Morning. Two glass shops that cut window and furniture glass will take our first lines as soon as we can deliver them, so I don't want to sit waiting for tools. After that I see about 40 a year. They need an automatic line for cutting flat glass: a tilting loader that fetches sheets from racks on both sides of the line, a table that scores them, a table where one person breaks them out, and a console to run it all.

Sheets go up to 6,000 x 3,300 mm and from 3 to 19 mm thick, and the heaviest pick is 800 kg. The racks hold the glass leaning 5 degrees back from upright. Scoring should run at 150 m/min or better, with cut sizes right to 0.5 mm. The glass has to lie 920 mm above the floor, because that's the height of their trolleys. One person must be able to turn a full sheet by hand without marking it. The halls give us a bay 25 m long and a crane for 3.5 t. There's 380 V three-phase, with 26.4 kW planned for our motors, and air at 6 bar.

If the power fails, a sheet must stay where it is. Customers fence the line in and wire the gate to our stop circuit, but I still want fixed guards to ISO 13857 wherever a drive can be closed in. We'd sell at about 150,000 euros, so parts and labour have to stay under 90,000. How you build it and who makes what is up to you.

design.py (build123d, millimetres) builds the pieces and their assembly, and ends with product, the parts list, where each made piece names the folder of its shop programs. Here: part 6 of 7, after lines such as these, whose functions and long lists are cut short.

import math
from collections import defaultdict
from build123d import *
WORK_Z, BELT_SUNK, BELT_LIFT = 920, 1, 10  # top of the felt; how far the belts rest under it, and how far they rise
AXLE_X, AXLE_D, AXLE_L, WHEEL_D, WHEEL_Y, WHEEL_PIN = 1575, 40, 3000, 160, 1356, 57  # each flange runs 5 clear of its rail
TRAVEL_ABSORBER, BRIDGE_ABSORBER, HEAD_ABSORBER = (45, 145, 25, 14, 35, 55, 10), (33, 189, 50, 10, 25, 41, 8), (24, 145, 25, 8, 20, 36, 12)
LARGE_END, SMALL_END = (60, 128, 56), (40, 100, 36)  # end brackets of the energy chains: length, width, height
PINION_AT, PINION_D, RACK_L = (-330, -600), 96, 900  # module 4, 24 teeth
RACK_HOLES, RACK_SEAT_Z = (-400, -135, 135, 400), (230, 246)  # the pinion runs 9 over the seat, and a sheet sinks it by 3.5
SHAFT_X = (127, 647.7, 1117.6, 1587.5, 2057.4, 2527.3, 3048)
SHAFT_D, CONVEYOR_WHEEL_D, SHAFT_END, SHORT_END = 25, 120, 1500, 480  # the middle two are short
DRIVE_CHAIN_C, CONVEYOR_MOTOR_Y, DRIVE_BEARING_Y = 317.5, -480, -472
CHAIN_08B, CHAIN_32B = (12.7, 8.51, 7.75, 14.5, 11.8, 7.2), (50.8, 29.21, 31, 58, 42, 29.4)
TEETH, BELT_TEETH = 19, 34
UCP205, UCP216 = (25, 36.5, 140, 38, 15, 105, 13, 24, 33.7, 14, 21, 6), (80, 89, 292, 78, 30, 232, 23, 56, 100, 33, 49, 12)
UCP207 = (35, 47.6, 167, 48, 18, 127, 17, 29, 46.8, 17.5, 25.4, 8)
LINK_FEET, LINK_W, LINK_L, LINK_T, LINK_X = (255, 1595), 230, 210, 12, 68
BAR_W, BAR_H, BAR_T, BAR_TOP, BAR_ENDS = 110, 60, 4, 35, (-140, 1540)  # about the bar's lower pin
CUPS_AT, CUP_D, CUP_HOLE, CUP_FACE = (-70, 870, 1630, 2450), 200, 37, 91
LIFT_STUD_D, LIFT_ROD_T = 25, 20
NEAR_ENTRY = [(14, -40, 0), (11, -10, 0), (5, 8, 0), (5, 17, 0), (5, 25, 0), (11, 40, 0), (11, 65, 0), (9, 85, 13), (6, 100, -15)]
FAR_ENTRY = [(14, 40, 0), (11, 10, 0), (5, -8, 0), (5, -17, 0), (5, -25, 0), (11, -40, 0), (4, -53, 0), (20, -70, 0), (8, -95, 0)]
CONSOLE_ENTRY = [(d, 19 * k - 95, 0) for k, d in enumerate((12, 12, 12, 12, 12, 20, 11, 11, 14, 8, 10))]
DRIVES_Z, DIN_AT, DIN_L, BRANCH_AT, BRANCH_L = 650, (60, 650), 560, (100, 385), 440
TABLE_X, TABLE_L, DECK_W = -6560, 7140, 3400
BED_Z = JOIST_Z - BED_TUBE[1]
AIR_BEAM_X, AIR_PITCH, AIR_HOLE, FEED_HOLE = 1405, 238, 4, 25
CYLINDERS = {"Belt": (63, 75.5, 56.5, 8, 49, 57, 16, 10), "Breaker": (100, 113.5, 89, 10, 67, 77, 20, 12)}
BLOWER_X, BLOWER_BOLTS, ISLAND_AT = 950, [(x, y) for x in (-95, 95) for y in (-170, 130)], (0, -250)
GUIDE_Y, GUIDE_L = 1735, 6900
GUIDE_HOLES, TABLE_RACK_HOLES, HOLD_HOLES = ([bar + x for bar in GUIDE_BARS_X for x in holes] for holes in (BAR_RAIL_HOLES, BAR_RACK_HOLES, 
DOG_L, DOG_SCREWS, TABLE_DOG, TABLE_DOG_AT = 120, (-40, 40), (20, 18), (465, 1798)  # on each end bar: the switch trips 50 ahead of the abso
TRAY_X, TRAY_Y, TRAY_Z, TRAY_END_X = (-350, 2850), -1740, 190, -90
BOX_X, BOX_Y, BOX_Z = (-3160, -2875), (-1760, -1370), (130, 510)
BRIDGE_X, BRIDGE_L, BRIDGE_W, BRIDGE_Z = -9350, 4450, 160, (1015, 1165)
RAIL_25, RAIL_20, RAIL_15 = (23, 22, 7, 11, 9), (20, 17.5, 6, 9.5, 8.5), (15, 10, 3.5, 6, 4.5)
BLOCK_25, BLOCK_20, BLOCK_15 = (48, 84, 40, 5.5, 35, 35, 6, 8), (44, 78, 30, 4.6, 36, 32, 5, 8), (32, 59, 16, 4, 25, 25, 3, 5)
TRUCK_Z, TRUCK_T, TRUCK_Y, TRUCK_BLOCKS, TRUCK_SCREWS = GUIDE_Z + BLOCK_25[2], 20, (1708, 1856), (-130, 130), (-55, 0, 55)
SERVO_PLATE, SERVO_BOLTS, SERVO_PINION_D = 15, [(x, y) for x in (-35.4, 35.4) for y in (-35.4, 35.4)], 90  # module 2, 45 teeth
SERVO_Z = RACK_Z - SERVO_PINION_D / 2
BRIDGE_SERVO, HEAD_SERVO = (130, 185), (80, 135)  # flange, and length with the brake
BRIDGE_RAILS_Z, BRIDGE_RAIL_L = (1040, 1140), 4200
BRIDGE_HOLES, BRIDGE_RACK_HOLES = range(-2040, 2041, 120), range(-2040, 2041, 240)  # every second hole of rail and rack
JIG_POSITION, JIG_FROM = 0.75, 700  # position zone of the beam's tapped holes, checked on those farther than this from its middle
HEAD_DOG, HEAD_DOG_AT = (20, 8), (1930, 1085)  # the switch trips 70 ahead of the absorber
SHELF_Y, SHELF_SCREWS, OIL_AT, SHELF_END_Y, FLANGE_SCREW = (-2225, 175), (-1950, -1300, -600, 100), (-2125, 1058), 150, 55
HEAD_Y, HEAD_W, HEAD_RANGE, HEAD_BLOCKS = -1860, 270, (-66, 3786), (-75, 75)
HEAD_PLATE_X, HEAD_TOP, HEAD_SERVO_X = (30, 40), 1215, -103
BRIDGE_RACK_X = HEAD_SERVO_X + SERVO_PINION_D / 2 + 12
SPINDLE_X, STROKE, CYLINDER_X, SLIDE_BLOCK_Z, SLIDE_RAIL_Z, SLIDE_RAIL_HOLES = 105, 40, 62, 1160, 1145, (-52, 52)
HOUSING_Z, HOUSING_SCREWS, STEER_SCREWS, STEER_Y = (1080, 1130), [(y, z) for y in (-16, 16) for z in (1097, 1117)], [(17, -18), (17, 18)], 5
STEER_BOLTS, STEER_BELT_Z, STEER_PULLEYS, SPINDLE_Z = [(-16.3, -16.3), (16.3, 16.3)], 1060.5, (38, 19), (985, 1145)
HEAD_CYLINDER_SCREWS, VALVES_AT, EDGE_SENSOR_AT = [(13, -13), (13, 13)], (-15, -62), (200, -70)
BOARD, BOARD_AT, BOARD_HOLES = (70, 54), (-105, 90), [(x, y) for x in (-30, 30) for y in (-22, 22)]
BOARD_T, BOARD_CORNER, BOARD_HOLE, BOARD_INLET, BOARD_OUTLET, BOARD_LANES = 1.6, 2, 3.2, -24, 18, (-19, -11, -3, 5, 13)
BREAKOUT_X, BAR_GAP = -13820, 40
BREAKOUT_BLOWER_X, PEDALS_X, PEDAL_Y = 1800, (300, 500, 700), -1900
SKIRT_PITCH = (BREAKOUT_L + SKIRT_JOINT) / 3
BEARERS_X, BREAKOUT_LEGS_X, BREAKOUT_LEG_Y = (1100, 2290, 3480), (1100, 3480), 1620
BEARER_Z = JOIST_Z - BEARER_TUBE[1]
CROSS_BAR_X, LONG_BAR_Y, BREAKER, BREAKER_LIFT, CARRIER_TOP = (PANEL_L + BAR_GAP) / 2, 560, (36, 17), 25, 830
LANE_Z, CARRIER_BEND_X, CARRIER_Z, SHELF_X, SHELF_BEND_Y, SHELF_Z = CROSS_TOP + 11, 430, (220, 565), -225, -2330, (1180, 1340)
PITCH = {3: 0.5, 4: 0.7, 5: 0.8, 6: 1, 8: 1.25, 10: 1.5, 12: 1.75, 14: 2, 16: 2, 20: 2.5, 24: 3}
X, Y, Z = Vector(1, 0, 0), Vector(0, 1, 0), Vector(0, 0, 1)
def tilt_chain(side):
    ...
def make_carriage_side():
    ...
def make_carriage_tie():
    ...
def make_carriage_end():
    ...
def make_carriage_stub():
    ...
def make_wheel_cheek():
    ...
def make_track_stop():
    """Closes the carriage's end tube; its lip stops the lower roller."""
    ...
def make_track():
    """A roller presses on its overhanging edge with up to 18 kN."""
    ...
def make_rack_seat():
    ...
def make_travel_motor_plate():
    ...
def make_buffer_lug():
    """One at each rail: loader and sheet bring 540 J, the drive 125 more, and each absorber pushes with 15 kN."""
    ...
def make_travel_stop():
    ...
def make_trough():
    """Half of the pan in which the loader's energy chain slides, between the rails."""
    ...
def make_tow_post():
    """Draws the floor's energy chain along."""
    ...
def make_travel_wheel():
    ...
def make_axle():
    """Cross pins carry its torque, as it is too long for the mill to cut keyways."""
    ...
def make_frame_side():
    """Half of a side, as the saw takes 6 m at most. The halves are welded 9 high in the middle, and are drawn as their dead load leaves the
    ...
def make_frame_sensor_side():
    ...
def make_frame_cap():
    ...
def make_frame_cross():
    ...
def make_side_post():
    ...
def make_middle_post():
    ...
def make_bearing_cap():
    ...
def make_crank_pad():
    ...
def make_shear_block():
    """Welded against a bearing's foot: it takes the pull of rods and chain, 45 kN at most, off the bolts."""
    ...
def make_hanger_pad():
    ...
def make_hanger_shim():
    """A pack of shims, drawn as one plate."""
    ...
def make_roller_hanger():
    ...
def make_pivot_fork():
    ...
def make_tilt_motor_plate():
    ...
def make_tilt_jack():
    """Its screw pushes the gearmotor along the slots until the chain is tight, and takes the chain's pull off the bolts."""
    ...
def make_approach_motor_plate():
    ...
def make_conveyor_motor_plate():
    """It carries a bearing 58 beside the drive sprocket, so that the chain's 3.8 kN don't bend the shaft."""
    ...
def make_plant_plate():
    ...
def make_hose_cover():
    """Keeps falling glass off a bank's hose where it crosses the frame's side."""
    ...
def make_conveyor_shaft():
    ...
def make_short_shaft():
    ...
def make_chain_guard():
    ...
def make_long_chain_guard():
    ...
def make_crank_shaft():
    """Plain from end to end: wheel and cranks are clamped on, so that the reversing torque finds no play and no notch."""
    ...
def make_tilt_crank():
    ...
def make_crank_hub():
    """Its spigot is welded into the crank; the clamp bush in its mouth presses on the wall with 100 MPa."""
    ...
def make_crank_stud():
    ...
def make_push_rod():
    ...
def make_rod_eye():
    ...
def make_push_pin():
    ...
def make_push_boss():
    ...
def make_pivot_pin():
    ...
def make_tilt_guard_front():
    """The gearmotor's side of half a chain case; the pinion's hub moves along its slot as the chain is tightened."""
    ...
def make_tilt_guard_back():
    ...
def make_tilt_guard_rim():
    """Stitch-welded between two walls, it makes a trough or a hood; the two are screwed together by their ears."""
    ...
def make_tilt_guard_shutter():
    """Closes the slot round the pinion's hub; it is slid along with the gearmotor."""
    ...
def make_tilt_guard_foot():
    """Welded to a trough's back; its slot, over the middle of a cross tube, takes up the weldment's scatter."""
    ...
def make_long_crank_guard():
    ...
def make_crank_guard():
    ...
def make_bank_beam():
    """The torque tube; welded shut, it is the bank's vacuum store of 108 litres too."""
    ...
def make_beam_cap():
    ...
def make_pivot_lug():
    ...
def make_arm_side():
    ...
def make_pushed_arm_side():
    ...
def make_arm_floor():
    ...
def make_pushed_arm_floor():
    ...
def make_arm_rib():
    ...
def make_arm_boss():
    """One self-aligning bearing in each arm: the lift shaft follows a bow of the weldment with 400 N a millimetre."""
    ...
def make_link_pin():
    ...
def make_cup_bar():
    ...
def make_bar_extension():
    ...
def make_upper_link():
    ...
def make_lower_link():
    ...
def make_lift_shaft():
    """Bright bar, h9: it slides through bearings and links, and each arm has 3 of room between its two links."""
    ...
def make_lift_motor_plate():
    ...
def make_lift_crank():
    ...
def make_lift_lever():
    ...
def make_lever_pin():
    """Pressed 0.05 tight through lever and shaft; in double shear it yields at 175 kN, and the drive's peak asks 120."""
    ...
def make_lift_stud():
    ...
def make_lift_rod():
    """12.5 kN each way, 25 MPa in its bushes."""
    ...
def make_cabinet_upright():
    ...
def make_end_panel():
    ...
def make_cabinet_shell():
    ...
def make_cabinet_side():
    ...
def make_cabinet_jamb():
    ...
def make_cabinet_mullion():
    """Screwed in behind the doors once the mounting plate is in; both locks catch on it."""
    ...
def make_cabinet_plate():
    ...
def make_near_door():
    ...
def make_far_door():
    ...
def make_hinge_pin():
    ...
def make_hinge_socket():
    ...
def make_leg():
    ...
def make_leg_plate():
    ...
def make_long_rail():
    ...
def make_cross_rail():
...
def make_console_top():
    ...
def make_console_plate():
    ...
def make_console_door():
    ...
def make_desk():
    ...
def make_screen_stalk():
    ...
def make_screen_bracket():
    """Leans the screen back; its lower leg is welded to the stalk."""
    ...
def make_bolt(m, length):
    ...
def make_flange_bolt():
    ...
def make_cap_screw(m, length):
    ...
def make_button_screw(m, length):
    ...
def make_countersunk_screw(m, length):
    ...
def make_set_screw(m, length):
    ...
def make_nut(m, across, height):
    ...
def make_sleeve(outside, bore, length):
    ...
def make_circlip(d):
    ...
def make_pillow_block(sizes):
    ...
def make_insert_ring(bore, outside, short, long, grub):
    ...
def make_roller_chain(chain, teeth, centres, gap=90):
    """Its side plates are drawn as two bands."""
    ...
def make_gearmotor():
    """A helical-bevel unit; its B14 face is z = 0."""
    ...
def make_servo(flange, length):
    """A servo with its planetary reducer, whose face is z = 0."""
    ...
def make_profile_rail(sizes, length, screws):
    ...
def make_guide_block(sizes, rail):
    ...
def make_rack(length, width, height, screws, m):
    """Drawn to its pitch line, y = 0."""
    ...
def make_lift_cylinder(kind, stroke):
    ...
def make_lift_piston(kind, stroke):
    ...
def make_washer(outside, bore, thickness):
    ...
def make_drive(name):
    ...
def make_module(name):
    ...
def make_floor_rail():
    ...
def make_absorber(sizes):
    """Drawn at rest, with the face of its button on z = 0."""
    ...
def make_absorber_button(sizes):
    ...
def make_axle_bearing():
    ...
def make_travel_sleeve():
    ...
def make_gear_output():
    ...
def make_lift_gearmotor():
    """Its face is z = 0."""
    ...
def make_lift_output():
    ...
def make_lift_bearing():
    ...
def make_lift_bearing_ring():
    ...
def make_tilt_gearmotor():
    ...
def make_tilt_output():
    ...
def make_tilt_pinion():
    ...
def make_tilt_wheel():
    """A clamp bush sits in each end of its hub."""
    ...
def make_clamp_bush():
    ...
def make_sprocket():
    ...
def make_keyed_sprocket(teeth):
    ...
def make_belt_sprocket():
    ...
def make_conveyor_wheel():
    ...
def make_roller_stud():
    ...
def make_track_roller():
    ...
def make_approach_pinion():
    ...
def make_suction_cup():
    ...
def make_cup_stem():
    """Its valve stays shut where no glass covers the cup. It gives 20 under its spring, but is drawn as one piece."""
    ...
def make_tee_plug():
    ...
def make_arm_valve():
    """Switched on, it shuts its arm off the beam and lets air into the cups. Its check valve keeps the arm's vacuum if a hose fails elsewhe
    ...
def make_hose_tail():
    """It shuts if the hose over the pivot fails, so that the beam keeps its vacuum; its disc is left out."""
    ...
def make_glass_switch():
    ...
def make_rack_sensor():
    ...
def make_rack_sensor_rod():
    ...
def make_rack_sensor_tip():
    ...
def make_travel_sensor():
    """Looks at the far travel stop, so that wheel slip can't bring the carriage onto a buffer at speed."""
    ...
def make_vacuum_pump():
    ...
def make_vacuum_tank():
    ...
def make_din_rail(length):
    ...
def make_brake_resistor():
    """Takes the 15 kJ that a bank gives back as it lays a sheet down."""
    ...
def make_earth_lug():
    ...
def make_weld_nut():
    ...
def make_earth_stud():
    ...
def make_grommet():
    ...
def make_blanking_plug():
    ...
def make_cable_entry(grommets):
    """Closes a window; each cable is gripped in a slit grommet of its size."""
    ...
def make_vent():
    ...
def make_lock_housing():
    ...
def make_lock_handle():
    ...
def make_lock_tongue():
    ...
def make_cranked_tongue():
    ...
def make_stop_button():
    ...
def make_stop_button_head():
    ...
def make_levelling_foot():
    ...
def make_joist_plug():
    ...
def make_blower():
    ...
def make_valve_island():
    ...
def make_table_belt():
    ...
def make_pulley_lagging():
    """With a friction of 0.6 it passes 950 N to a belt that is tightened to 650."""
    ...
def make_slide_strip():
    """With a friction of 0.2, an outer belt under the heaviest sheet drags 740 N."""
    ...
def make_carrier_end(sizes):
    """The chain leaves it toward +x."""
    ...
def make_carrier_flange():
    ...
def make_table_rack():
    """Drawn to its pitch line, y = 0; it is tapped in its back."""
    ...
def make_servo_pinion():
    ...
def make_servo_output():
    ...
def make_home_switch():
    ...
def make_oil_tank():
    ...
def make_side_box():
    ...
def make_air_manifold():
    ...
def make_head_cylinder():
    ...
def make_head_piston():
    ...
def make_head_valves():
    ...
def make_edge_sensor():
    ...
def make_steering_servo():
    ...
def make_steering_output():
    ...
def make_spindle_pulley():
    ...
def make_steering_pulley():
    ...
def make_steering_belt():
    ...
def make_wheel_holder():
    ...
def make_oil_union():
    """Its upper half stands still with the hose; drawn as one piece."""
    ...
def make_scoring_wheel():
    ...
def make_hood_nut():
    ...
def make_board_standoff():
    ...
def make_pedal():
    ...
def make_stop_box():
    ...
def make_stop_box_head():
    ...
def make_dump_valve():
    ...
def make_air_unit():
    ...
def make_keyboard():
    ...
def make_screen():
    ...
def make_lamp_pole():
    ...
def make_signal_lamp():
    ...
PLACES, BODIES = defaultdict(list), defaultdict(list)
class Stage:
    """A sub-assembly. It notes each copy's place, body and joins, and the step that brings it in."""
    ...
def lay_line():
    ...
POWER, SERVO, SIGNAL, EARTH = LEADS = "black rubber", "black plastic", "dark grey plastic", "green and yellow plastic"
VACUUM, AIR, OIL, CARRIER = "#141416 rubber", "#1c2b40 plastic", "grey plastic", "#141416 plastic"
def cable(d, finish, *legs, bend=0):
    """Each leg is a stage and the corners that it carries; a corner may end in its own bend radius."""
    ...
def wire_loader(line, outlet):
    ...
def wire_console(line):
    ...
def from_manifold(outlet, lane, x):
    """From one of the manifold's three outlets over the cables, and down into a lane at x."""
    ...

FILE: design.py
def wire_bridge(line, bed):
    bridge = line.within(Pos(BRIDGE_X, 0, 0), "bridge")
    head, top = bridge.within(Pos(0, HEAD_Y, 0), "head"), HEAD_TOP + SERVO_PLATE
    slide, board, (low, high) = head.within(body="slide"), head.within(Pos(*BOARD_AT, top + 10 + BOARD_T)), CARRIER_Z

    def table_carrier(y, rise):
        return [(CARRIER_BEND_X - rise, y, low + rise, 170 - rise), (CARRIER_BEND_X - rise, y, high - rise, 170 - rise)]

    def shelf_carrier(x, rise):
        return [(x, SHELF_BEND_Y + rise, SHELF_Z[0] + rise, 79 - rise), (x, SHELF_BEND_Y + rise, SHELF_Z[1] - rise, 79 - rise)]

    def to_bridge(k):
        x, lane, y, rise = BOX_X[1] - 50 - 15 * k, -1195 + 14 * k, TRAY_Y + 7 - 14 * (k % 2), 13 * (k // 2) - 19
        start = from_manifold(0, lane, BOX_X[1]) if k == 5 else [(x, BOX_Y[1], 320), (x, lane, 320)]
        return [(bed, *start, (-330 + 14 * k, lane, 320), (-330 + 14 * k, y, 320), (-160, y, low + rise), *table_carrier(y, rise)), (bridge, (-180 - 14 * k, y, high - rise))]

    def up_behind(k, z):
        return *to_bridge(k), (bridge, (-180 - 14 * k, -1900, high), (-180 - 14 * k, -1900, z))

    def along_shelf(x, rise):
        return bridge, (x, -1600, 1085), (x, 260, 1085), (x, 260, SHELF_Z[0] + rise), *shelf_carrier(x, rise)

    for s in (-1, 1):  # the side bands of the two cable carriers, without their links
        cable(48, CARRIER, (bed, (TRAY_END_X + 32, TRAY_Y + s * 40, low), *table_carrier(TRAY_Y + s * 40, 0)), (bridge, (32 - BRIDGE_W / 2, TRAY_Y + s * 40, high)))
        cable(24, CARRIER, (bridge, (SHELF_X + s * 30, SHELF_END_Y - 22, SHELF_Z[0]), *shelf_carrier(SHELF_X + s * 30, 0)), (head, (SHELF_X + s * 30, -HEAD_W / 2 - 10, SHELF_Z[1])))
    socket, switch = TRUCK_Y[1] + SERVO_PLATE + 80 + BRIDGE_SERVO[1], [(-BRIDGE_W / 2, y, TRUCK_Z - 12) for y in (TRUCK_Y[1] - 20, TABLE_DOG_AT[1] + 9)]
    cable(12, SERVO, *to_bridge(0), (bridge, (-180, -socket, 600), (70, -socket, 600), (70, -socket, SERVO_Z), (10, -socket, SERVO_Z)))
    cable(12, SERVO, *up_behind(1, 1040), (bridge, (-170, -1600, 1040), (-170, 1950, 1040), (-230, socket, 1040), (-230, socket, SERVO_Z), (-170, socket, SERVO_Z)))
    cable(4, SIGNAL, *up_behind(6, switch[0][2]), (bridge, (-264, -switch[0][1], switch[0][2]), *[(x, -y, z) for x, y, z in switch]))
    cable(4, SIGNAL, *up_behind(7, 1025), (bridge, (-165, -1600, 1025), (-165, 1890, 1025), (-165, 1890, switch[0][2]), (-165, *switch[0][1:]), *switch))
    cable(3, SIGNAL, (board, (BOARD_OUTLET, -BOARD_LANES[4], 0), (BOARD_OUTLET, -BOARD_LANES[4], 30)), (head, (10, 124, top + 40), (21, 124, 1190), (21, 124, HEAD_DOG_AT[1] + 20), (21, 0, HEAD_DOG_AT[1] + 20), (21, 0, HEAD_DOG_AT[1] + 9)))
    cable(10, SERVO, *up_behind(2, 1085), along_shelf(-236, 6), (head, (-236, 0, 1334), (-236, 0, top + 80 + HEAD_SERVO[1]), (HEAD_SERVO_X - 65, 0, top + 80 + HEAD_SERVO[1])))
    cable(8, SERVO, *up_behind(3, 1085), along_shelf(-225, 6), (head, (-225, 122, 1334), (SPINDLE_X, 122, 1260)), (slide, (SPINDLE_X, 122, HOUSING_Z[0] + 78), (SPINDLE_X, STEER_Y + 34, HOUSING_Z[0] + 78)))
    cable(7, SIGNAL, *up_behind(4, 1085), along_shelf(-214, 6), (head, (-214, BOARD_AT[1], 1334)), (board, (BOARD_INLET, 0, 70), (BOARD_INLET, 0, 0)))
    cable(8, AIR, *up_behind(5, 1085), along_shelf(-232, -6), (head, (-232, -75, 1346), (-7, -75, 1346), (-7, -75, top + 70)))
    cable(6, AIR, (bridge, (-250, -1904, 1030), (-250, OIL_AT[0] + 75, 1030)))  # to the oil tank's regulator; its tee is left out
    cable(6, OIL, (bridge, (-218, OIL_AT[0] + 75, 1085)), along_shelf(-218, -6), (head, (-218, -86, 1346), (-7, -86, 1346), (-7, -86, top + 70)))
    for k, lane in enumerate(BOARD_LANES[:3]):
        cable(3, SIGNAL, (board, (BOARD_OUTLET, -lane, 0), (BOARD_OUTLET, -lane, 80)), (head, (-16 - 5 * k, BOARD_AT[1] - lane, 1322), (-16 - 5 * k, -60 + 10 * k, 1322), (-16 - 5 * k, -60 + 10 * k, top + 70)))
    cable(3, SIGNAL, (board, (BOARD_OUTLET, -BOARD_LANES[3], 0), (BOARD_OUTLET, -BOARD_LANES[3], 40)), (head, (140, 81, 1280), (*EDGE_SENSOR_AT, 1120), (*EDGE_SENSOR_AT, 1032)))
    for y, z0, z1 in ((-50, 10, 6), (-70, 60, 33 + STROKE)):
        cable(4, AIR, (head, (3, y, top + z0), (CYLINDER_X, y, top + z1), (CYLINDER_X, -18, top + z1)))
    cable(4, OIL, (head, (3, -85, 1270), (125, -85, 1270), (SPINDLE_X, 0, 1260)), (slide, (SPINDLE_X, 0, SPINDLE_Z[1] + 14)))


def pipe_table(table, x, spigot, kind, stroke, box):
    """The blower and the valve island at x, and both ports of each cylinder; box gives the ways from the side box and the manifold."""
    island = ISLAND_AT[1] - 30
    cable(50, AIR, (table, (x, 190, 640), (x, 370, 640), (spigot[0], 370, 510), (spigot[0], 0, 510), (spigot[0], 0, spigot[1] - 30)))
    cable(11, POWER, box(0), (table, (x, -1060, 320), (x, -700, 320), (x, -700, 615), (x, -110, 615)))
    for k, (d, finish) in enumerate(((8, SIGNAL), (10, AIR)), 1):
        cable(d, finish, box(k), (table, (x + 30 * k, -1060 + 15 * k, 320), (x + 30 * k, -700, 320), (x + 30 * k, -600, 430), (x + 30 * k, ISLAND_AT[1], 430), (x + 30 * k, ISLAND_AT[1], 375)))
    _, body, _, _, length, *_ = CYLINDERS[kind]
    ports = [[(table.origin.inverse() * place * Pos(0, y - body / 2, z)).position for y in (4, -52)] for place in PLACES[f"{kind} cylinder"] for z in (8, length - 8 + stroke)]
    for k, (port, ahead) in enumerate(ports):
        ahead, lane, outlet = ahead + (ahead - port) * 0.25 * (k % 2), -400 - 9 * k, x - 68 + 9 * k
        cable(8, AIR, (table, tuple(port), tuple(ahead), (ahead.X, ahead.Y, 335), (ahead.X, lane, 335), (outlet, lane, 335), (outlet, island, 335)))


def lay_cables():
    line = Stage("ground")
    bed, breakout = line.within(Pos(TABLE_X, 0, 0)), line.within(Pos(BREAKOUT_X, 0, 0))
    from_box = lambda x, air: lambda k: (bed, *air) if k == 2 else (bed, (x + 15 * k, BOX_Y[1], 320), (x + 15 * k, -1060 + 15 * k, 320))
    wire_console(line)
    wire_loader(line, lambda k: (TABLE_X + BOX_X[0] + 40 * k, BOX_Y[1], 342))
    wire_bridge(line, bed)
    cable(11, POWER, (bed, (-3040, BOX_Y[1], 450), (-3040, -200, 400)), (bed.within(body="belt frame"), (-3040, -120, 655), (-3040, -5, 655)))
    pipe_table(bed, BLOWER_X, (AIR_BEAM_X, BED_Z), "Belt", BELT_LIFT, from_box(BOX_X[0] + 75, from_manifold(1, -1030, BOX_X[1])))
    pipe_table(breakout, BREAKOUT_BLOWER_X, (BEARERS_X[0], BEARER_Z), "Breaker", BREAKER_LIFT, from_box(BOX_X[0] + 20, from_manifold(2, -1030, BOX_X[0] - 300)))
    (x, y), z = (SKIRT_PITCH, DECK_W / 2 - 10), BEARER_Z - 40  # the four stop boxes lie in series
    cable(6, SIGNAL, (bed, (BOX_X[0] + 10, BOX_Y[1], 480), (BOX_X[0] + 10, -1200, 480)), (breakout, (x + 20, -1200, 480), (x + 20, -1200, z), (x + 20, -y, z)))
    for (x0, y0), (x1, y1) in (((x - 20, -y), (20 - x, -y)), ((-x - 20, -y), (-x - 20, y)), ((20 - x, y), (x - 20, y))):
        cable(6, SIGNAL, (breakout, (x0, y0, z), *[(u, 0.85 * y0, z) for u in (x0, x1) if y0 == y1], (x1, y1, z)))
    for k, x in enumerate(PEDALS_X):
        y = ISLAND_AT[1] + 15 - 15 * k
        cable(6, SIGNAL, (breakout, (x, PEDAL_Y + 67, 15), (x, PEDAL_Y + 200, 3), (x, y, 3), (x, y, 355), (BREAKOUT_BLOWER_X - 75, y, 355)))


def copies(piece, shape):
    return [place * shape for place in PLACES[piece]]


def made(folder, material, finish):
    return {"folder": folder, "material": material, "finish": finish}


def bought(name, material=None, finish=None, grams=None, threads=None, **more):
    entry = {"bought": name, "material": material, "finish": finish, "grams": grams, "threads": threads, **more}
    return {key: value for key, value in entry.items() if value}


def bridge_beam_limits():
    """Rails and rack come drilled, so the beam is drilled through one bushed jig of its whole length, pinned in its middle hole."""
    mouths = [(5, [0, y, z], -X) for y in BRIDGE_HOLES for z in BRIDGE_RAILS_Z] + [(6, [BRIDGE_RACK_X, y, BRIDGE_Z[1]], -Z) for y in BRIDGE_RACK_HOLES]
    datums = [[0, 0, sum(BRIDGE_Z) / 2], [-BRIDGE_W / 2, 0, BRIDGE_Z[1]], [-5, 0, BRIDGE_RAILS_Z[0]]]  # rail face, rack face, middle hole
    features = [{"at": list(Vector(mouth) + along * m), "d": m, "position": JIG_POSITION} for m, mouth, along in mouths if abs(mouth[1]) > JIG_FROM]
    return {"general": "ISO 2768-mK", "datums": datums, "features": features}


def male(d, z0, z1, pitch=None):
    return [{"male": True, "d": d, "pitch": pitch or PITCH[d], "from": [0, 0, z0], "to": [0, 0, z1]}]


def female(d, points, z0, z1, pitch=None):
    return [{"male": False, "d": d, "pitch": pitch or PITCH[d], "from": [x, y, z0], "to": [x, y, z1]} for x, y in points]


def radial(d, r0, r1, z):
    return [{"male": False, "d": d, "pitch": PITCH[d], "from": [0, r1, z], "to": [0, r0, z]}]


def outward(joints, bodies=("ground",)):
    """The joints from the floor outward, each after the one that carries it."""
    first = [joint for joint in joints if joint["on"] in bodies]
    return first and first + outward(joints, [joint["moves"] for joint in first])


S235, S355, DC01, DX51D, C45, CRMO, WEAR_STEEL, SS303 = "mild steel S235", "structural steel S355", "steel DC01", "galvanised steel DX51D", "steel C45", "alloy steel 42CrMo4", "wear steel 450 HB", "stainless steel 303"
AL6061, AL6063, AL5052, PLYWOOD, BEECH, FELT, ABS, FR4 = "aluminium 6061-T6", "aluminium 6063-T6", "aluminium 5052-H32", "plywood", "beech", "felt", "ABS", "FR4"
CREAM, PALE, GREY, RED, BLACK, MOTOR_BLUE = "#cfc8b6 paint", "#cdced2 paint", "#a9aca0 paint", "#d02a1e paint", "#141416 paint", "#1b2f4d paint"
BRIGHT, GROUND, BLACKENED, ZINC, CHROME, GALVANISED, STAINLESS = "bright steel", "ground steel", "blackened steel", "zinc steel", "chrome", "galvanised steel", "stainless steel"
ALUMINIUM, ROLLED, SLATE, GRAPHITE, DARK_FELT, BOARD_GREEN = "aluminium", "grey steel", "#3d4b61 paint", "#6d7078 paint", "#4c4b57 felt", "green"
RUBBER, GLOSS_BLACK, CASE, LIGHT_CASE = "black rubber", "#10141f plastic", "#26282c plastic", "light grey plastic"
TRAVEL_UNIT = "helical-bevel geared motor 380 V 1.5 kW, 1:28, 270 N m, brake and absolute encoder, hollow shaft 40"
APPROACH_UNIT = "helical-bevel geared motor 380 V 0.75 kW, 1:45, 215 N m, brake and absolute encoder"
TILT_UNIT = "helical-bevel geared motor 380 V 4 kW, 1:190, 4700 N m, brake and absolute encoder"
LIFT_UNIT = "helical-worm geared motor size 130, 380 V 1.5 kW, 1:140, 970 N m, 13.5 kN across its shaft, brake and absolute encoder"
LIFT_BEARING = "spherical plain bearing GE50, 50 x 75 x 35, PTFE lined"
CONVEYOR_UNIT = "helical-bevel geared motor 380 V 1.1 kW, 1:21, 145 N m"
BELT_UNIT = "helical-bevel geared motor 380 V 1.1 kW, 1:39, 270 N m"
BRIDGE_UNIT = "AC servo 220 V 1.5 kW, 4.8 N m, 3000 rpm, spring brake 9 N m, multiturn absolute encoder, with planetary reducer 1:5"
HEAD_UNIT = "AC servo 220 V 0.75 kW, 2.4 N m, 3000 rpm, spring brake 2.4 N m, multiturn absolute encoder, with planetary reducer 1:5"
STEER_UNIT = "AC servo 220 V 100 W, 0.32 N m, 3000 rpm, multiturn absolute encoder"
TRAVEL_BUFFER = "hydraulic shock absorber M45 x 1.5, stroke 25, 390 J, for 3000 kg"
BRIDGE_BUFFER = "hydraulic safety shock absorber M33 x 1.5, stroke 50, 620 J, for 100 kg"
HEAD_BUFFER = "hydraulic shock absorber M24 x 1.5, stroke 25, 135 J, for 25 kg"
FEELER_UNIT = "electric cylinder 24 V 20 W with position encoder, stroke 450, 40 N; its motor yields when the rod is pushed"
SERVO_RACKS = "ground rack and pinion set, module 2, 45 teeth"
SCORING_TOOL = "push-in wheel holder, shank 6 with a flat, with carbide scoring wheel 5.6 x 1.08 and axle"

if __name__ == "__main__":
    order = lay_line()
    lay_cables()
    assembly = Compound(children=[
        *copies("Carriage side", make_carriage_side()),  # Carriage side
        *copies("Carriage tie", make_carriage_tie()),  # Carriage tie
        *copies("Carriage end", make_carriage_end()),  # Carriage end
        *copies("Carriage stub", make_carriage_stub()),  # Carriage stub
        *copies("Wheel cheek", make_wheel_cheek()),  # Wheel cheek
        *copies("Track stop", make_track_stop()),  # Track stop
        *copies("Track", make_track()),  # Track
        *copies("Rack seat", make_rack_seat()),  # Rack seat
        *copies("Travel motor plate", make_travel_motor_plate()),  # Travel motor plate
        *copies("Buffer lug", make_buffer_lug()),  # Buffer lug
        *copies("Travel stop", make_travel_stop()),  # Travel stop
        *copies("Trough", make_trough()),  # Trough
        *copies("Tow post", make_tow_post()),  # Tow post
        *copies("Travel wheel", make_travel_wheel()),  # Travel wheel
        *copies("Axle", make_axle()),  # Axle
        *copies("Frame side", make_frame_side()),  # Frame side
        *copies("Frame sensor side", make_frame_sensor_side()),  # Frame sensor side
        *copies("Frame cap", make_frame_cap()),  # Frame cap
        *copies("Frame cross", make_frame_cross()),  # Frame cross
        *copies("Side post", make_side_post()),  # Side post
        *copies("Middle post", make_middle_post()),  # Middle post
        *copies("Bearing cap", make_bearing_cap()),  # Bearing cap
        *copies("Crank pad", make_crank_pad()),  # Crank pad
        *copies("Shear block", make_shear_block()),  # Shear block
        *copies("Hanger pad", make_hanger_pad()),  # Hanger pad
        *copies("Hanger shim", make_hanger_shim()),  # Hanger shim
        *copies("Roller hanger", make_roller_hanger()),  # Roller hanger
        *copies("Pivot fork", make_pivot_fork()),  # Pivot fork
        *copies("Tilt motor plate", make_tilt_motor_plate()),  # Tilt motor plate
        *copies("Tilt jack", make_tilt_jack()),  # Tilt jack
        *copies("Approach motor plate", make_approach_motor_plate()),  # Approach motor plate
        *copies("Conveyor motor plate", make_conveyor_motor_plate()),  # Conveyor motor plate
        *copies("Plant plate", make_plant_plate()),  # Plant plate
        *copies("Hose cover", make_hose_cover()),  # Hose cover
        *copies("Conveyor shaft", make_conveyor_shaft()),  # Conveyor shaft
        *copies("Short shaft", make_short_shaft()),  # Short shaft
        *copies("Chain guard", make_chain_guard()),  # Chain guard
        *copies("Long chain guard", make_long_chain_guard()),  # Long chain guard
        *copies("Crank shaft", make_crank_shaft()),  # Crank shaft
        *copies("Tilt crank", make_tilt_crank()),  # Tilt crank
        *copies("Crank hub", make_crank_hub()),  # Crank hub
        *copies("Crank stud", make_crank_stud()),  # Crank stud
        *copies("Push rod", make_push_rod()),  # Push rod
        *copies("Rod eye", make_rod_eye()),  # Rod eye
        *copies("Push pin", make_push_pin()),  # Push pin
        *copies("Push boss", make_push_boss()),  # Push boss
        *copies("Pivot pin", make_pivot_pin()),  # Pivot pin
        *copies("Tilt guard front", make_tilt_guard_front()),  # Tilt guard front
        *copies("Tilt guard back", make_tilt_guard_back()),  # Tilt guard back
        *copies("Tilt guard rim", make_tilt_guard_rim()),  # Tilt guard rim
        *copies("Tilt guard shutter", make_tilt_guard_shutter()),  # Tilt guard shutter
        *copies("Tilt guard foot", make_tilt_guard_foot()),  # Tilt guard foot
        *copies("Crank guard", make_crank_guard()),  # Crank guard
        *copies("Long crank guard", make_long_crank_guard()),  # Long crank guard
        *copies("Bank beam", make_bank_beam()),  # Bank beam
        *copies("Beam cap", make_beam_cap()),  # Beam cap
        *copies("Pivot lug", make_pivot_lug()),  # Pivot lug
        *copies("Arm side", make_arm_side()),  # Arm side
        *copies("Pushed arm side", make_pushed_arm_side()),  # Pushed arm side
        *copies("Arm floor", make_arm_floor()),  # Arm floor
        *copies("Pushed arm floor", make_pushed_arm_floor()),  # Pushed arm floor
        *copies("Arm rib", make_arm_rib()),  # Arm rib
        *copies("Arm boss", make_arm_boss()),  # Arm boss
        *copies("Link pin", make_link_pin()),  # Link pin
        *copies("Cup bar", make_cup_bar()),  # Cup bar
        *copies("Bar extension", make_bar_extension()),  # Bar extension
        *copies("Upper link", make_upper_link()),  # Upper link
        *copies("Lower link", make_lower_link()),  # Lower link
        *copies("Lift shaft", make_lift_shaft()),  # Lift shaft
        *copies("Lift motor plate", make_lift_motor_plate()),  # Lift motor plate
        *copies("Lift crank", make_lift_crank()),  # Lift crank
        *copies("Lift lever", make_lift_lever()),  # Lift lever
        *copies("Lift stud", make_lift_stud()),  # Lift stud
        *copies("Lift rod", make_lift_rod()),  # Lift rod
        *copies("Cabinet upright", make_cabinet_upright()),  # Cabinet upright
        *copies("End panel", make_end_panel()),  # End panel
        *copies("Cabinet shell", make_cabinet_shell()),  # Cabinet shell
        *copies("Cabinet side", make_cabinet_side()),  # Cabinet side
        *copies("Cabinet jamb", make_cabinet_jamb()),  # Cabinet jamb
        *copies("Cabinet mullion", make_cabinet_mullion()),  # Cabinet mullion
        *copies("Cabinet plate", make_cabinet_plate()),  # Cabinet plate
        *copies("Near door", make_near_door()),  # Near door
        *copies("Far door", make_far_door()),  # Far door
        *copies("Hinge pin", make_hinge_pin()),  # Hinge pin
        *copies("Hinge socket", make_hinge_socket()),  # Hinge socket
        *copies("Leg", make_leg()),  # Leg
        *copies("Leg plate", make_leg_plate()),  # Leg plate
        *copies("Long rail", make_long_rail()),  # Long rail
        *copies("Cross rail", make_cross_rail()),  # Cross rail
        *copies("Bed beam", make_bed_beam()),  # Bed beam
        *copies("Air beam", make_air_beam()),  # Air beam
        *copies("Air spigot", make_air_spigot()),  # Air spigot
        *copies("Side beam", make_side_beam()),  # Side beam
        *copies("Side cap", make_side_cap()),  # Side cap
        *copies("Guide bar", make_guide_bar()),  # Guide bar
        *copies("Guide shim", make_guide_shim()),  # Guide shim
        *copies("Table dog", make_table_dog()),  # Table dog
        *copies("Buffer post", make_buffer_post()),  # Buffer post
        *copies("Joist", make_joist()),  # Joist
        *copies("Apron", make_apron()),  # Apron
        *copies("Nip guard", make_nip_guard()),  # Nip guard
        *copies("Inner panel", make_inner_panel()),  # Inner panel
        *copies("Outer panel", make_outer_panel()),  # Outer panel
        *copies("Inner felt", make_inner_felt()),  # Inner felt
        *copies("Outer felt", make_outer_felt()),  # Outer felt
        *copies("Blower plate", make_blower_plate()),  # Blower plate
        *copies("Lifter bracket", make_lifter_bracket()),  # Lifter bracket
        *copies("Chain tray", make_chain_tray()),  # Chain tray
        *copies("Tray arm", make_tray_arm()),  # Tray arm
        *copies("Belt tie", make_belt_tie()),  # Belt tie
        *copies("Bearing arm", make_bearing_arm()),  # Bearing arm
        *copies("Pulley bearing cap", make_pulley_bearing_cap()),  # Pulley bearing cap
        *copies("Take-up plate", make_take_up_plate()),  # Take-up plate
        *copies("Take-up jack", make_take_up_jack()),  # Take-up jack
        *copies("Belt motor plate", make_belt_motor_plate()),  # Belt motor plate
        *copies("Belt beam", make_belt_beam()),  # Belt beam
        *copies("Belt riser", make_belt_riser()),  # Belt riser
        *copies("Belt pulley", make_belt_pulley()),  # Belt pulley
        *copies("Pulley shaft", make_pulley_shaft()),  # Pulley shaft
        *copies("Bridge beam", make_bridge_beam()),  # Bridge beam
        *copies("Bridge cap", make_bridge_cap()),  # Bridge cap
        *copies("Head dog", make_head_dog()),  # Head dog
        *copies("Head buffer angle", make_head_buffer_angle()),  # Head buffer angle
        *copies("Chain shelf", make_chain_shelf()),  # Chain shelf
        *copies("Pedestal", make_pedestal()),  # Pedestal
        *copies("Truck plate", make_truck_plate()),  # Truck plate
        *copies("Servo plate", make_servo_plate()),  # Servo plate
        *copies("Tow arm", make_tow_arm()),  # Tow arm
        *copies("Head plate", make_head_plate()),  # Head plate
        *copies("Head top", make_head_top()),  # Head top
        *copies("Head cheek", make_head_cheek()),  # Head cheek
        *copies("Head pan", make_head_pan()),  # Head pan
        *copies("Hood", make_hood()),  # Hood
        *copies("Head slide", make_head_slide()),  # Head slide
        *copies("Spindle housing", make_spindle_housing()),  # Spindle housing
        *copies("Bearing cover", make_bearing_cover()),  # Bearing cover
        *copies("Bearing spacer", make_bearing_spacer()),  # Bearing spacer
        *copies("Steering plate", make_steering_plate()),  # Steering plate
        *copies("Spindle", make_spindle()),  # Spindle
        *copies("Head board", make_head_board()),  # Head board
        *copies("Breakout leg", make_breakout_leg()),  # Breakout leg
        *copies("Breakout end rail", make_breakout_end_rail()),  # Breakout end rail
        *copies("Breakout middle rail", make_breakout_middle_rail()),  # Breakout middle rail
        *copies("Breakout cross rail", make_breakout_cross_rail()),  # Breakout cross rail
        *copies("Bearer", make_bearer()),  # Bearer
        *copies("Air bearer", make_air_bearer()),  # Air bearer
        *copies("Side skirt", make_side_skirt()),  # Side skirt
        *copies("End skirt", make_end_skirt()),  # End skirt
        *copies("Skirt cap", make_skirt_cap()),  # Skirt cap
        *copies("Skirt joint", make_skirt_joint()),  # Skirt joint
        *copies("Breakout joist", make_breakout_joist()),  # Breakout joist
        *copies("Breakout panel", make_breakout_panel()),  # Breakout panel
        *copies("Wide panel", make_wide_panel()),  # Wide panel
        *copies("Breakout felt", make_breakout_felt()),  # Breakout felt
        *copies("Wide felt", make_wide_felt()),  # Wide felt
        *copies("Cross bar", make_cross_bar()),  # Cross bar
        *copies("Long bar", make_long_bar()),  # Long bar
        *copies("Cross carrier", make_cross_carrier()),  # Cross carrier
        *copies("Long carrier", make_long_carrier()),  # Long carrier
        *copies("Breaker bracket", make_breaker_bracket()),  # Breaker bracket
        *copies("Rod pad", make_rod_pad()),  # Rod pad
        *copies("Bar riser", make_bar_riser()),  # Bar riser
        *copies("Console floor", make_console_floor()),  # Console floor
        *copies("Console plinth", make_console_plinth()),  # Console plinth
        *copies("Console shell", make_console_shell()),  # Console shell
        *copies("Console back", make_console_back()),  # Console back
        *copies("Console jamb", make_console_jamb()),  # Console jamb
        *copies("Console top", make_console_top()),  # Console top
        *copies("Console plate", make_console_plate()),  # Console plate
        *copies("Console door", make_console_door()),  # Console door
        *copies("Desk", make_desk()),  # Desk
        *copies("Screen stalk", make_screen_stalk()),  # Screen stalk
        *copies("Screen bracket", make_screen_bracket()),  # Screen bracket
        *copies("Floor rail", make_floor_rail()),  # Floor rail
        *copies("Travel absorber", make_absorber(TRAVEL_ABSORBER)),  # Travel absorber
        *copies("Travel absorber button", make_absorber_button(TRAVEL_ABSORBER)),  # Travel absorber button
        *copies("Travel absorber nut", make_nut(TRAVEL_ABSORBER[0], *TRAVEL_ABSORBER[5:])),  # Travel absorber nut
        *copies("Axle bearing", make_axle_bearing()),  # Axle bearing
        *copies("Axle bearing ring", make_insert_ring(AXLE_D, 51.8, -2, 50.2, 8)),  # Axle bearing ring
        *copies("Shaft bearing", make_pillow_block(UCP205)),  # Shaft bearing
        *copies("Shaft bearing ring", make_insert_ring(SHAFT_D, *UCP205[8:])),  # Shaft bearing ring
        *copies("Pulley bearing", make_pillow_block(UCP207)),  # Pulley bearing
        *copies("Pulley bearing ring", make_insert_ring(UCP207[0], *UCP207[8:])),  # Pulley bearing ring
        *copies("Crank bearing", make_pillow_block(UCP216)),  # Crank bearing
        *copies("Crank bearing ring", make_insert_ring(UCP216[0], *UCP216[8:])),  # Crank bearing ring
        *copies("Travel gearmotor", make_gearmotor()),  # Travel gearmotor
        *copies("Travel sleeve", make_travel_sleeve()),  # Travel sleeve
        *copies("Approach gearmotor", make_gearmotor()),  # Approach gearmotor
        *copies("Approach output", make_gear_output()),  # Approach output
        *copies("Conveyor gearmotor", make_gearmotor()),  # Conveyor gearmotor
        *copies("Conveyor output", make_gear_output()),  # Conveyor output
        *copies("Lift gearmotor", make_lift_gearmotor()),  # Lift gearmotor
        *copies("Lift output", make_lift_output()),  # Lift output
        *copies("Belt gearmotor", make_gearmotor()),  # Belt gearmotor
        *copies("Belt output", make_gear_output()),  # Belt output
        *copies("Tilt gearmotor", make_tilt_gearmotor()),  # Tilt gearmotor
        *copies("Tilt output", make_tilt_output()),  # Tilt output
        *copies("Tilt pinion", make_tilt_pinion()),  # Tilt pinion
        *copies("Tilt wheel", make_tilt_wheel()),  # Tilt wheel
        *copies("Clamp bush", make_clamp_bush()),  # Clamp bush
        *copies("Near tilt chain", make_roller_chain(*tilt_chain("near"))),  # Near tilt chain
        *copies("Far tilt chain", make_roller_chain(*tilt_chain("far"))),  # Far tilt chain
        *copies("Sprocket", make_sprocket()),  # Sprocket
        *copies("Motor sprocket", make_keyed_sprocket(TEETH)),  # Motor sprocket
        *copies("Belt motor sprocket", make_keyed_sprocket(BELT_TEETH)),  # Belt motor sprocket
        *copies("Belt sprocket", make_belt_sprocket()),  # Belt sprocket
        *copies("Belt chain", make_roller_chain(CHAIN_08B, (BELT_TEETH, BELT_TEETH), DRIVE_CHAIN_C)),  # Belt chain
        *copies("Chain", make_roller_chain(CHAIN_08B, (TEETH, TEETH), SHAFT_X[2] - SHAFT_X[1])),  # Chain
        *copies("Long chain", make_roller_chain(CHAIN_08B, (TEETH, TEETH), SHAFT_X[1] - SHAFT_X[0])),  # Long chain
        *copies("Middle chain", make_roller_chain(CHAIN_08B, (TEETH, TEETH), 2 * SHAFT_X[0])),  # Middle chain
        *copies("Drive chain", make_roller_chain(CHAIN_08B, (TEETH, TEETH), DRIVE_CHAIN_C)),  # Drive chain
        *copies("Conveyor wheel", make_conveyor_wheel()),  # Conveyor wheel
        *copies("Roller stud", make_roller_stud()),  # Roller stud
        *copies("Track roller", make_track_roller()),  # Track roller
        *copies("Roller nut", make_nut(24, 36, 12)),  # Roller nut
        *copies("Approach rack", make_rack(RACK_L, 34, 39, RACK_HOLES, 8)),  # Approach rack
        *copies("Approach pinion", make_approach_pinion()),  # Approach pinion
        *copies("Wheel pin", make_sleeve(10, 6, 80)),  # Wheel pin
        *copies("Pulley pin", make_sleeve(8, 5, 60)),  # Pulley pin
        *copies("Sleeve pin", make_sleeve(10, 6, 55)),  # Sleeve pin

        *copies("Link cross pin", make_sleeve(6, 3.6, 75)),  # Link cross pin
        *copies("Lever pin", make_lever_pin()),  # Lever pin
        *copies("Link bush", make_sleeve(23, 20, LINK_T)),  # Link bush
        *copies("Lift bush", make_sleeve(LIFT_STUD_D + 3, LIFT_STUD_D, LIFT_ROD_T)),  # Lift bush
        *copies("Rod bush", make_sleeve(44, 40, 40)),  # Rod bush
        *copies("Lift bearing", make_lift_bearing()),  # Lift bearing
        *copies("Lift bearing ring", make_lift_bearing_ring()),  # Lift bearing ring
        *copies("Pivot bush", make_sleeve(65, 60.05, 40)),  # Pivot bush
        *copies("Circlip 12", make_circlip(12)),  # Circlip 12
        *copies("Circlip 20", make_circlip(20)),  # Circlip 20
        *copies("Circlip 25", make_circlip(25)),  # Circlip 25
        *copies("Circlip 40", make_circlip(40)),  # Circlip 40
        *copies("Circlip 60", make_circlip(60)),  # Circlip 60
        *copies("Suction cup", make_suction_cup()),  # Suction cup
        *copies("Cup stem", make_cup_stem()),  # Cup stem
        *copies("Cup nut", make_nut(36, 55, 12)),  # Cup nut
        *copies("Cup washer", make_sleeve(66, CUP_HOLE, BAR_T)),  # Cup washer
        *copies("Lock nut", make_nut(8, 13, 8)),  # Lock nut
        *copies("Tee plug", make_tee_plug()),  # Tee plug
        *copies("Arm valve", make_arm_valve()),  # Arm valve
        *copies("Hose tail", make_hose_tail()),  # Hose tail
        *copies("Glass switch", make_glass_switch()),  # Glass switch
        *copies("Rack sensor", make_rack_sensor()),  # Rack sensor
        *copies("Rack sensor rod", make_rack_sensor_rod()),  # Rack sensor rod
        *copies("Rack sensor tip", make_rack_sensor_tip()),  # Rack sensor tip
        *copies("Travel sensor", make_travel_sensor()),  # Travel sensor
        *copies("Vacuum pump", make_vacuum_pump()),  # Vacuum pump
        *copies("Vacuum tank", make_vacuum_tank()),  # Vacuum tank
        *copies("Cabinet spacer", make_sleeve(20, 11, 15)),  # Cabinet spacer
        *copies("Console spacer", make_sleeve(14, 6.4, 15)),  # Console spacer
        *copies("DIN rail", make_din_rail(DIN_L)),  # DIN rail
        *copies("Branch rail", make_din_rail(BRANCH_L)),  # Branch rail
        *copies("Tilt inverter", make_drive("Tilt inverter")),  # Tilt inverter
        *copies("Inverter", make_drive("Inverter")),  # Inverter
        *copies("Servo drive", make_drive("Servo drive")),  # Servo drive
        *copies("Brake resistor", make_brake_resistor()),  # Brake resistor
        *copies("Industrial PC", make_drive("Industrial PC")),  # Industrial PC
        *copies("Breaker", make_module("Breaker")),  # Breaker
        *copies("Fuses", make_module("Fuses")),  # Fuses
        *copies("Branch breaker", make_module("Branch breaker")),  # Branch breaker
        *copies("Large branch breaker", make_module("Large branch breaker")),  # Large branch breaker
        *copies("Pump starter", make_module("Pump starter")),  # Pump starter
        *copies("Blower starter", make_module("Blower starter")),  # Blower starter
        *copies("Contactor", make_module("Contactor")),  # Contactor
        *copies("Power supply", make_module("Power supply")),  # Power supply
        *copies("Safety relay", make_module("Safety relay")),  # Safety relay
        *copies("PLC", make_module("PLC")),  # PLC
        *copies("Motion controller", make_module("Motion controller")),  # Motion controller
        *copies("Terminals", make_module("Terminals")),  # Terminals
        *copies("Earth lug", make_earth_lug()),  # Earth lug
        *copies("Toothed washer", make_washer(10, 5.3, 0.6)),  # Toothed washer
        *copies("Safety washer", make_washer(22, 15, 1.2)),  # Safety washer
        *copies("Weld nut", make_weld_nut()),  # Weld nut
        *copies("Earth stud", make_earth_stud()),  # Earth stud
        *copies("Grommet", make_grommet()),  # Grommet
        *copies("Blanking plug", make_blanking_plug()),  # Blanking plug
        *copies("Near cable entry", make_cable_entry(NEAR_ENTRY)),  # Near cable entry
        *copies("Far cable entry", make_cable_entry(FAR_ENTRY)),  # Far cable entry
        *copies("Console cable entry", make_cable_entry(CONSOLE_ENTRY)),  # Console cable entry
        *copies("Vent", make_vent()),  # Vent
        *copies("Lock housing", make_lock_housing()),  # Lock housing
        *copies("Lock handle", make_lock_handle()),  # Lock handle
        *copies("Lock tongue", make_lock_tongue()),  # Lock tongue
        *copies("Cranked tongue", make_cranked_tongue()),  # Cranked tongue
        *copies("Panel nut", make_nut(22, 27, 5)),  # Panel nut
        *copies("Stop button", make_stop_button()),  # Stop button
        *copies("Stop button head", make_stop_button_head()),  # Stop button head
        *copies("Levelling foot", make_levelling_foot()),  # Levelling foot
        *copies("Foot nut", make_nut(20, 30, 10)),  # Foot nut
        *copies("Washer M8", make_washer(16, 8.4, 1.6)),  # Washer M8
        *copies("Washer M14", make_washer(28, 15, 2.5)),  # Washer M14
        *copies("Washer M20", make_washer(60, 22, 4)),  # Washer M20
        *copies("Nut M14", make_nut(14, 21, 12.8)),  # Nut M14
        *copies("Nut M20", make_nut(20, 30, 18)),  # Nut M20
        *copies("Joist plug", make_joist_plug()),  # Joist plug
        *copies("Blower", make_blower()),  # Blower
        *copies("Valve island", make_valve_island()),  # Valve island
        *copies("Belt cylinder", make_lift_cylinder("Belt", BELT_LIFT)),  # Belt cylinder
        *copies("Belt piston", make_lift_piston("Belt", BELT_LIFT)),  # Belt piston
        *copies("Breaker cylinder", make_lift_cylinder("Breaker", BREAKER_LIFT)),  # Breaker cylinder
        *copies("Breaker piston", make_lift_piston("Breaker", BREAKER_LIFT)),  # Breaker piston
        *copies("Table belt", make_table_belt()),  # Table belt
        *copies("Pulley lagging", make_pulley_lagging()),  # Pulley lagging
        *copies("Slide strip", make_slide_strip()),  # Slide strip
        *copies("Floor chain fixed end", make_carrier_end(SMALL_END)),  # Floor chain fixed end
        *copies("Floor chain moving end", make_carrier_end(SMALL_END)),  # Floor chain moving end
        *copies("Table chain fixed end", make_carrier_end(LARGE_END)),  # Table chain fixed end
        *copies("Table chain moving end", make_carrier_end(LARGE_END)),  # Table chain moving end
        *copies("Bridge chain fixed end", make_carrier_end(SMALL_END)),  # Bridge chain fixed end
        *copies("Bridge chain moving end", make_carrier_flange()),  # Bridge chain moving end
        *copies("Table rail", make_profile_rail(RAIL_25, GUIDE_L, GUIDE_HOLES)),  # Table rail
        *copies("Table block", make_guide_block(BLOCK_25, RAIL_25)),  # Table block
        *copies("Bridge rail", make_profile_rail(RAIL_20, BRIDGE_RAIL_L, BRIDGE_HOLES)),  # Bridge rail
        *copies("Bridge block", make_guide_block(BLOCK_20, RAIL_20)),  # Bridge block
        *copies("Slide rail", make_profile_rail(RAIL_15, 124, SLIDE_RAIL_HOLES)),  # Slide rail
        *copies("Slide block", make_guide_block(BLOCK_15, RAIL_15)),  # Slide block
        *copies("Head absorber", make_absorber(HEAD_ABSORBER)),  # Head absorber
        *copies("Head absorber button", make_absorber_button(HEAD_ABSORBER)),  # Head absorber button
        *copies("Head absorber nut", make_nut(HEAD_ABSORBER[0], *HEAD_ABSORBER[5:])),  # Head absorber nut
        *copies("Bridge absorber", make_absorber(BRIDGE_ABSORBER)),  # Bridge absorber
        *copies("Bridge absorber button", make_absorber_button(BRIDGE_ABSORBER)),  # Bridge absorber button
        *copies("Bridge absorber nut", make_nut(BRIDGE_ABSORBER[0], *BRIDGE_ABSORBER[5:])),  # Bridge absorber nut
        *copies("Table rack", make_table_rack()),  # Table rack
        *copies("Bridge rack", make_rack(BRIDGE_RAIL_L, 22, 24, BRIDGE_RACK_HOLES, 6)),  # Bridge rack
        *copies("Servo pinion", make_servo_pinion()),  # Servo pinion
        *copies("Bridge servo", make_servo(*BRIDGE_SERVO)),  # Bridge servo
        *copies("Bridge output", make_servo_output()),  # Bridge output
        *copies("Head servo", make_servo(*HEAD_SERVO)),  # Head servo
        *copies("Head output", make_servo_output()),  # Head output
        *copies("Home switch", make_home_switch()),  # Home switch
        *copies("Oil tank", make_oil_tank()),  # Oil tank
        *copies("Side box", make_side_box()),  # Side box
        *copies("Air manifold", make_air_manifold()),  # Air manifold
        *copies("Head cylinder", make_head_cylinder()),  # Head cylinder
        *copies("Head piston", make_head_piston()),  # Head piston
        *copies("Head valves", make_head_valves()),  # Head valves
        *copies("Edge sensor", make_edge_sensor()),  # Edge sensor
        *copies("Steering servo", make_steering_servo()),  # Steering servo
        *copies("Steering output", make_steering_output()),  # Steering output
        *copies("Spindle pulley", make_spindle_pulley()),  # Spindle pulley
        *copies("Steering pulley", make_steering_pulley()),  # Steering pulley
        *copies("Steering belt", make_steering_belt()),  # Steering belt
        *copies("Spindle bearing outer", make_sleeve(28, 17.6, 8)),  # Spindle bearing outer
        *copies("Spindle bearing inner", make_sleeve(17.1, 12, 8)),  # Spindle bearing inner
        *copies("Wheel holder", make_wheel_holder()),  # Wheel holder
        *copies("Scoring wheel", make_scoring_wheel()),  # Scoring wheel
        *copies("Oil union", make_oil_union()),  # Oil union
        *copies("Hood nut", make_hood_nut()),  # Hood nut
        *copies("Board standoff", make_board_standoff()),  # Board standoff
        *copies("Pedal", make_pedal()),  # Pedal
        *copies("Stop box", make_stop_box()),  # Stop box
        *copies("Stop box head", make_stop_box_head()),  # Stop box head
        *copies("Air unit", make_air_unit()),  # Air unit
        *copies("Dump valve", make_dump_valve()),  # Dump valve
        *copies("Keyboard", make_keyboard()),  # Keyboard
        *copies("Screen", make_screen()),  # Screen
        *copies("Lamp pole", make_lamp_pole()),  # Lamp pole
        *copies("Signal lamp", make_signal_lamp()),  # Signal lamp
        *copies("Bolt M10x25", make_bolt(10, 25)),  # Bolt M10x25
        *copies("Bolt M10x40", make_bolt(10, 40)),  # Bolt M10x40
        *copies("Bolt M10x100", make_bolt(10, 100)),  # Bolt M10x100
        *copies("Bolt M12x35", make_bolt(12, 35)),  # Bolt M12x35
        *copies("Bolt M14x30", make_bolt(14, 30)),  # Bolt M14x30
        *copies("Bolt M14x40", make_bolt(14, 40)),  # Bolt M14x40
        *copies("Bolt M14x45", make_bolt(14, 45)),  # Bolt M14x45
        *copies("Bolt M16x80", make_bolt(16, 80)),  # Bolt M16x80
        *copies("Bolt M20x50", make_bolt(20, 50)),  # Bolt M20x50
        *copies("Bolt M20x70", make_bolt(20, 70)),  # Bolt M20x70
        *copies("Flange bolt M6x12", make_flange_bolt()),  # Flange bolt M6x12
        *copies("Button screw M4x8", make_button_screw(4, 8)),  # Button screw M4x8
        *copies("Button screw M5x10", make_button_screw(5, 10)),  # Button screw M5x10
        *copies("Button screw M5x16", make_button_screw(5, 16)),  # Button screw M5x16
        *copies("Button screw M8x20", make_button_screw(8, 20)),  # Button screw M8x20
        *copies("Cap screw M3x6", make_cap_screw(3, 6)),  # Cap screw M3x6
        *copies("Cap screw M3x12", make_cap_screw(3, 12)),  # Cap screw M3x12
        *copies("Cap screw M3x16", make_cap_screw(3, 16)),  # Cap screw M3x16
        *copies("Cap screw M4x10", make_cap_screw(4, 10)),  # Cap screw M4x10
        *copies("Cap screw M4x12", make_cap_screw(4, 12)),  # Cap screw M4x12
        *copies("Cap screw M4x90", make_cap_screw(4, 90)),  # Cap screw M4x90
        *copies("Cap screw M5x10", make_cap_screw(5, 10)),  # Cap screw M5x10
        *copies("Cap screw M5x16", make_cap_screw(5, 16)),  # Cap screw M5x16
        *copies("Cap screw M5x20", make_cap_screw(5, 20)),  # Cap screw M5x20
        *copies("Cap screw M5x25", make_cap_screw(5, 25)),  # Cap screw M5x25
        *copies("Cap screw M6x20", make_cap_screw(6, 20)),  # Cap screw M6x20
        *copies("Cap screw M6x25", make_cap_screw(6, 25)),  # Cap screw M6x25
        *copies("Cap screw M6x30", make_cap_screw(6, 30)),  # Cap screw M6x30
        *copies("Cap screw M8x20", make_cap_screw(8, 20)),  # Cap screw M8x20
        *copies("Cap screw M8x30", make_cap_screw(8, 30)),  # Cap screw M8x30
        *copies("Cap screw M8x45", make_cap_screw(8, 45)),  # Cap screw M8x45
        *copies("Cap screw M8x120", make_cap_screw(8, 120)),  # Cap screw M8x120
        *copies("Cap screw M10x16", make_cap_screw(10, 16)),  # Cap screw M10x16
        *copies("Cap screw M12x25", make_cap_screw(12, 25)),  # Cap screw M12x25
        *copies("Countersunk screw M5x25", make_countersunk_screw(5, 25)),  # Countersunk screw M5x25
        *copies("Set screw M4x6", make_set_screw(4, 6)),  # Set screw M4x6
        *copies("Set screw M6x6", make_set_screw(6, 6)),  # Set screw M6x6
        *copies("Set screw M6x12", make_set_screw(6, 12)),  # Set screw M6x12
        *copies("Set screw M8x8", make_set_screw(8, 8)),  # Set screw M8x8
        *copies("Set screw M8x12", make_set_screw(8, 12)),  # Set screw M8x12
        *copies("Set screw M10x20", make_set_screw(10, 20)),  # Set screw M10x20
        *copies("Set screw M12x12", make_set_screw(12, 12)),  # Set screw M12x12
    ])
    product = {
        "name": "Automatic glass cutting line, 6 m class",
        "yearly": 40,
        "pieces": {
            "Carriage side": made("carriage_side", S355, CREAM),
            "Carriage tie": made("carriage_tie", S235, CREAM),
            "Carriage end": made("carriage_end", S235, CREAM),
            "Carriage stub": made("carriage_stub", S235, CREAM),
            "Wheel cheek": made("wheel_cheek", S235, CREAM),
            "Track stop": made("track_stop", S235, CREAM),
            "Track": made("track", WEAR_STEEL, ROLLED),
            "Rack seat": made("rack_seat", S235, CREAM),
            "Travel motor plate": made("travel_motor_plate", S235, CREAM),
            "Buffer lug": made("buffer_lug", S355, CREAM),
            "Travel stop": made("travel_stop", S235, BLACK),
            "Trough": made("trough", DX51D, GALVANISED),
            "Tow post": made("tow_post", S235, CREAM),
            "Travel wheel": made("travel_wheel", C45, BLACKENED),
            "Axle": made("axle", CRMO, BRIGHT),
            "Frame side": made("frame_side", S355, CREAM),
            "Frame sensor side": made("frame_sensor_side", S355, CREAM),
            "Frame cap": made("frame_cap", S235, CREAM),
            "Frame cross": made("frame_cross", S355, CREAM),
            "Side post": made("side_post", S235, CREAM),
            "Middle post": made("middle_post", S235, CREAM),
            "Bearing cap": made("bearing_cap", S235, CREAM),
            "Crank pad": made("crank_pad", S235, CREAM),
            "Shear block": made("shear_block", S235, CREAM),
            "Hanger pad": made("hanger_pad", S235, CREAM),
            "Hanger shim": made("hanger_shim", S235, ZINC),
            "Roller hanger": made("roller_hanger", S235, CREAM),
            "Pivot fork": made("pivot_fork", S355, CREAM),
            "Tilt motor plate": made("tilt_motor_plate", S235, CREAM),
            "Tilt jack": made("tilt_jack", S235, CREAM),
            "Approach motor plate": made("approach_motor_plate", S235, CREAM),
            "Conveyor motor plate": made("conveyor_motor_plate", S235, CREAM),
            "Plant plate": made("plant_plate", S235, CREAM),
            "Hose cover": made("hose_cover", DX51D, GALVANISED),
            "Conveyor shaft": made("conveyor_shaft", C45, CHROME),
            "Short shaft": made("short_shaft", C45, CHROME),
            "Chain guard": made("chain_guard", DC01, CREAM),
            "Long chain guard": made("long_chain_guard", DC01, CREAM),
            "Crank shaft": made("crank_shaft", CRMO, BRIGHT),
            "Tilt crank": made("tilt_crank", S355, CREAM),
            "Crank hub": made("crank_hub", S355, CREAM),
            "Crank stud": made("crank_stud", CRMO, GROUND),
            "Push rod": made("push_rod", S355, CHROME),
            "Rod eye": made("rod_eye", S355, CHROME),
            "Push pin": made("push_pin", CRMO, GROUND),
            "Push boss": made("push_boss", S355, PALE),
            "Pivot pin": made("pivot_pin", CRMO, GROUND),
            "Tilt guard front": made("tilt_guard_front", DC01, CREAM),
            "Tilt guard back": made("tilt_guard_back", DC01, CREAM),
            "Tilt guard rim": made("tilt_guard_rim", DC01, CREAM),
            "Tilt guard shutter": made("tilt_guard_shutter", DC01, CREAM),
            "Tilt guard foot": made("tilt_guard_foot", DC01, CREAM),
            "Crank guard": made("crank_guard", DC01, CREAM),
            "Long crank guard": made("long_crank_guard", DC01, CREAM),
            "Bank beam": made("bank_beam", S355, CREAM),
            "Beam cap": made("beam_cap", S235, CREAM),
            "Pivot lug": made("pivot_lug", S355, CREAM),
            "Arm side": made("arm_side", S235, PALE),
            "Pushed arm side": made("pushed_arm_side", S235, PALE),
            "Arm floor": made("arm_floor", S235, PALE),
            "Pushed arm floor": made("pushed_arm_floor", S235, PALE),
            "Arm rib": made("arm_rib", S235, PALE),
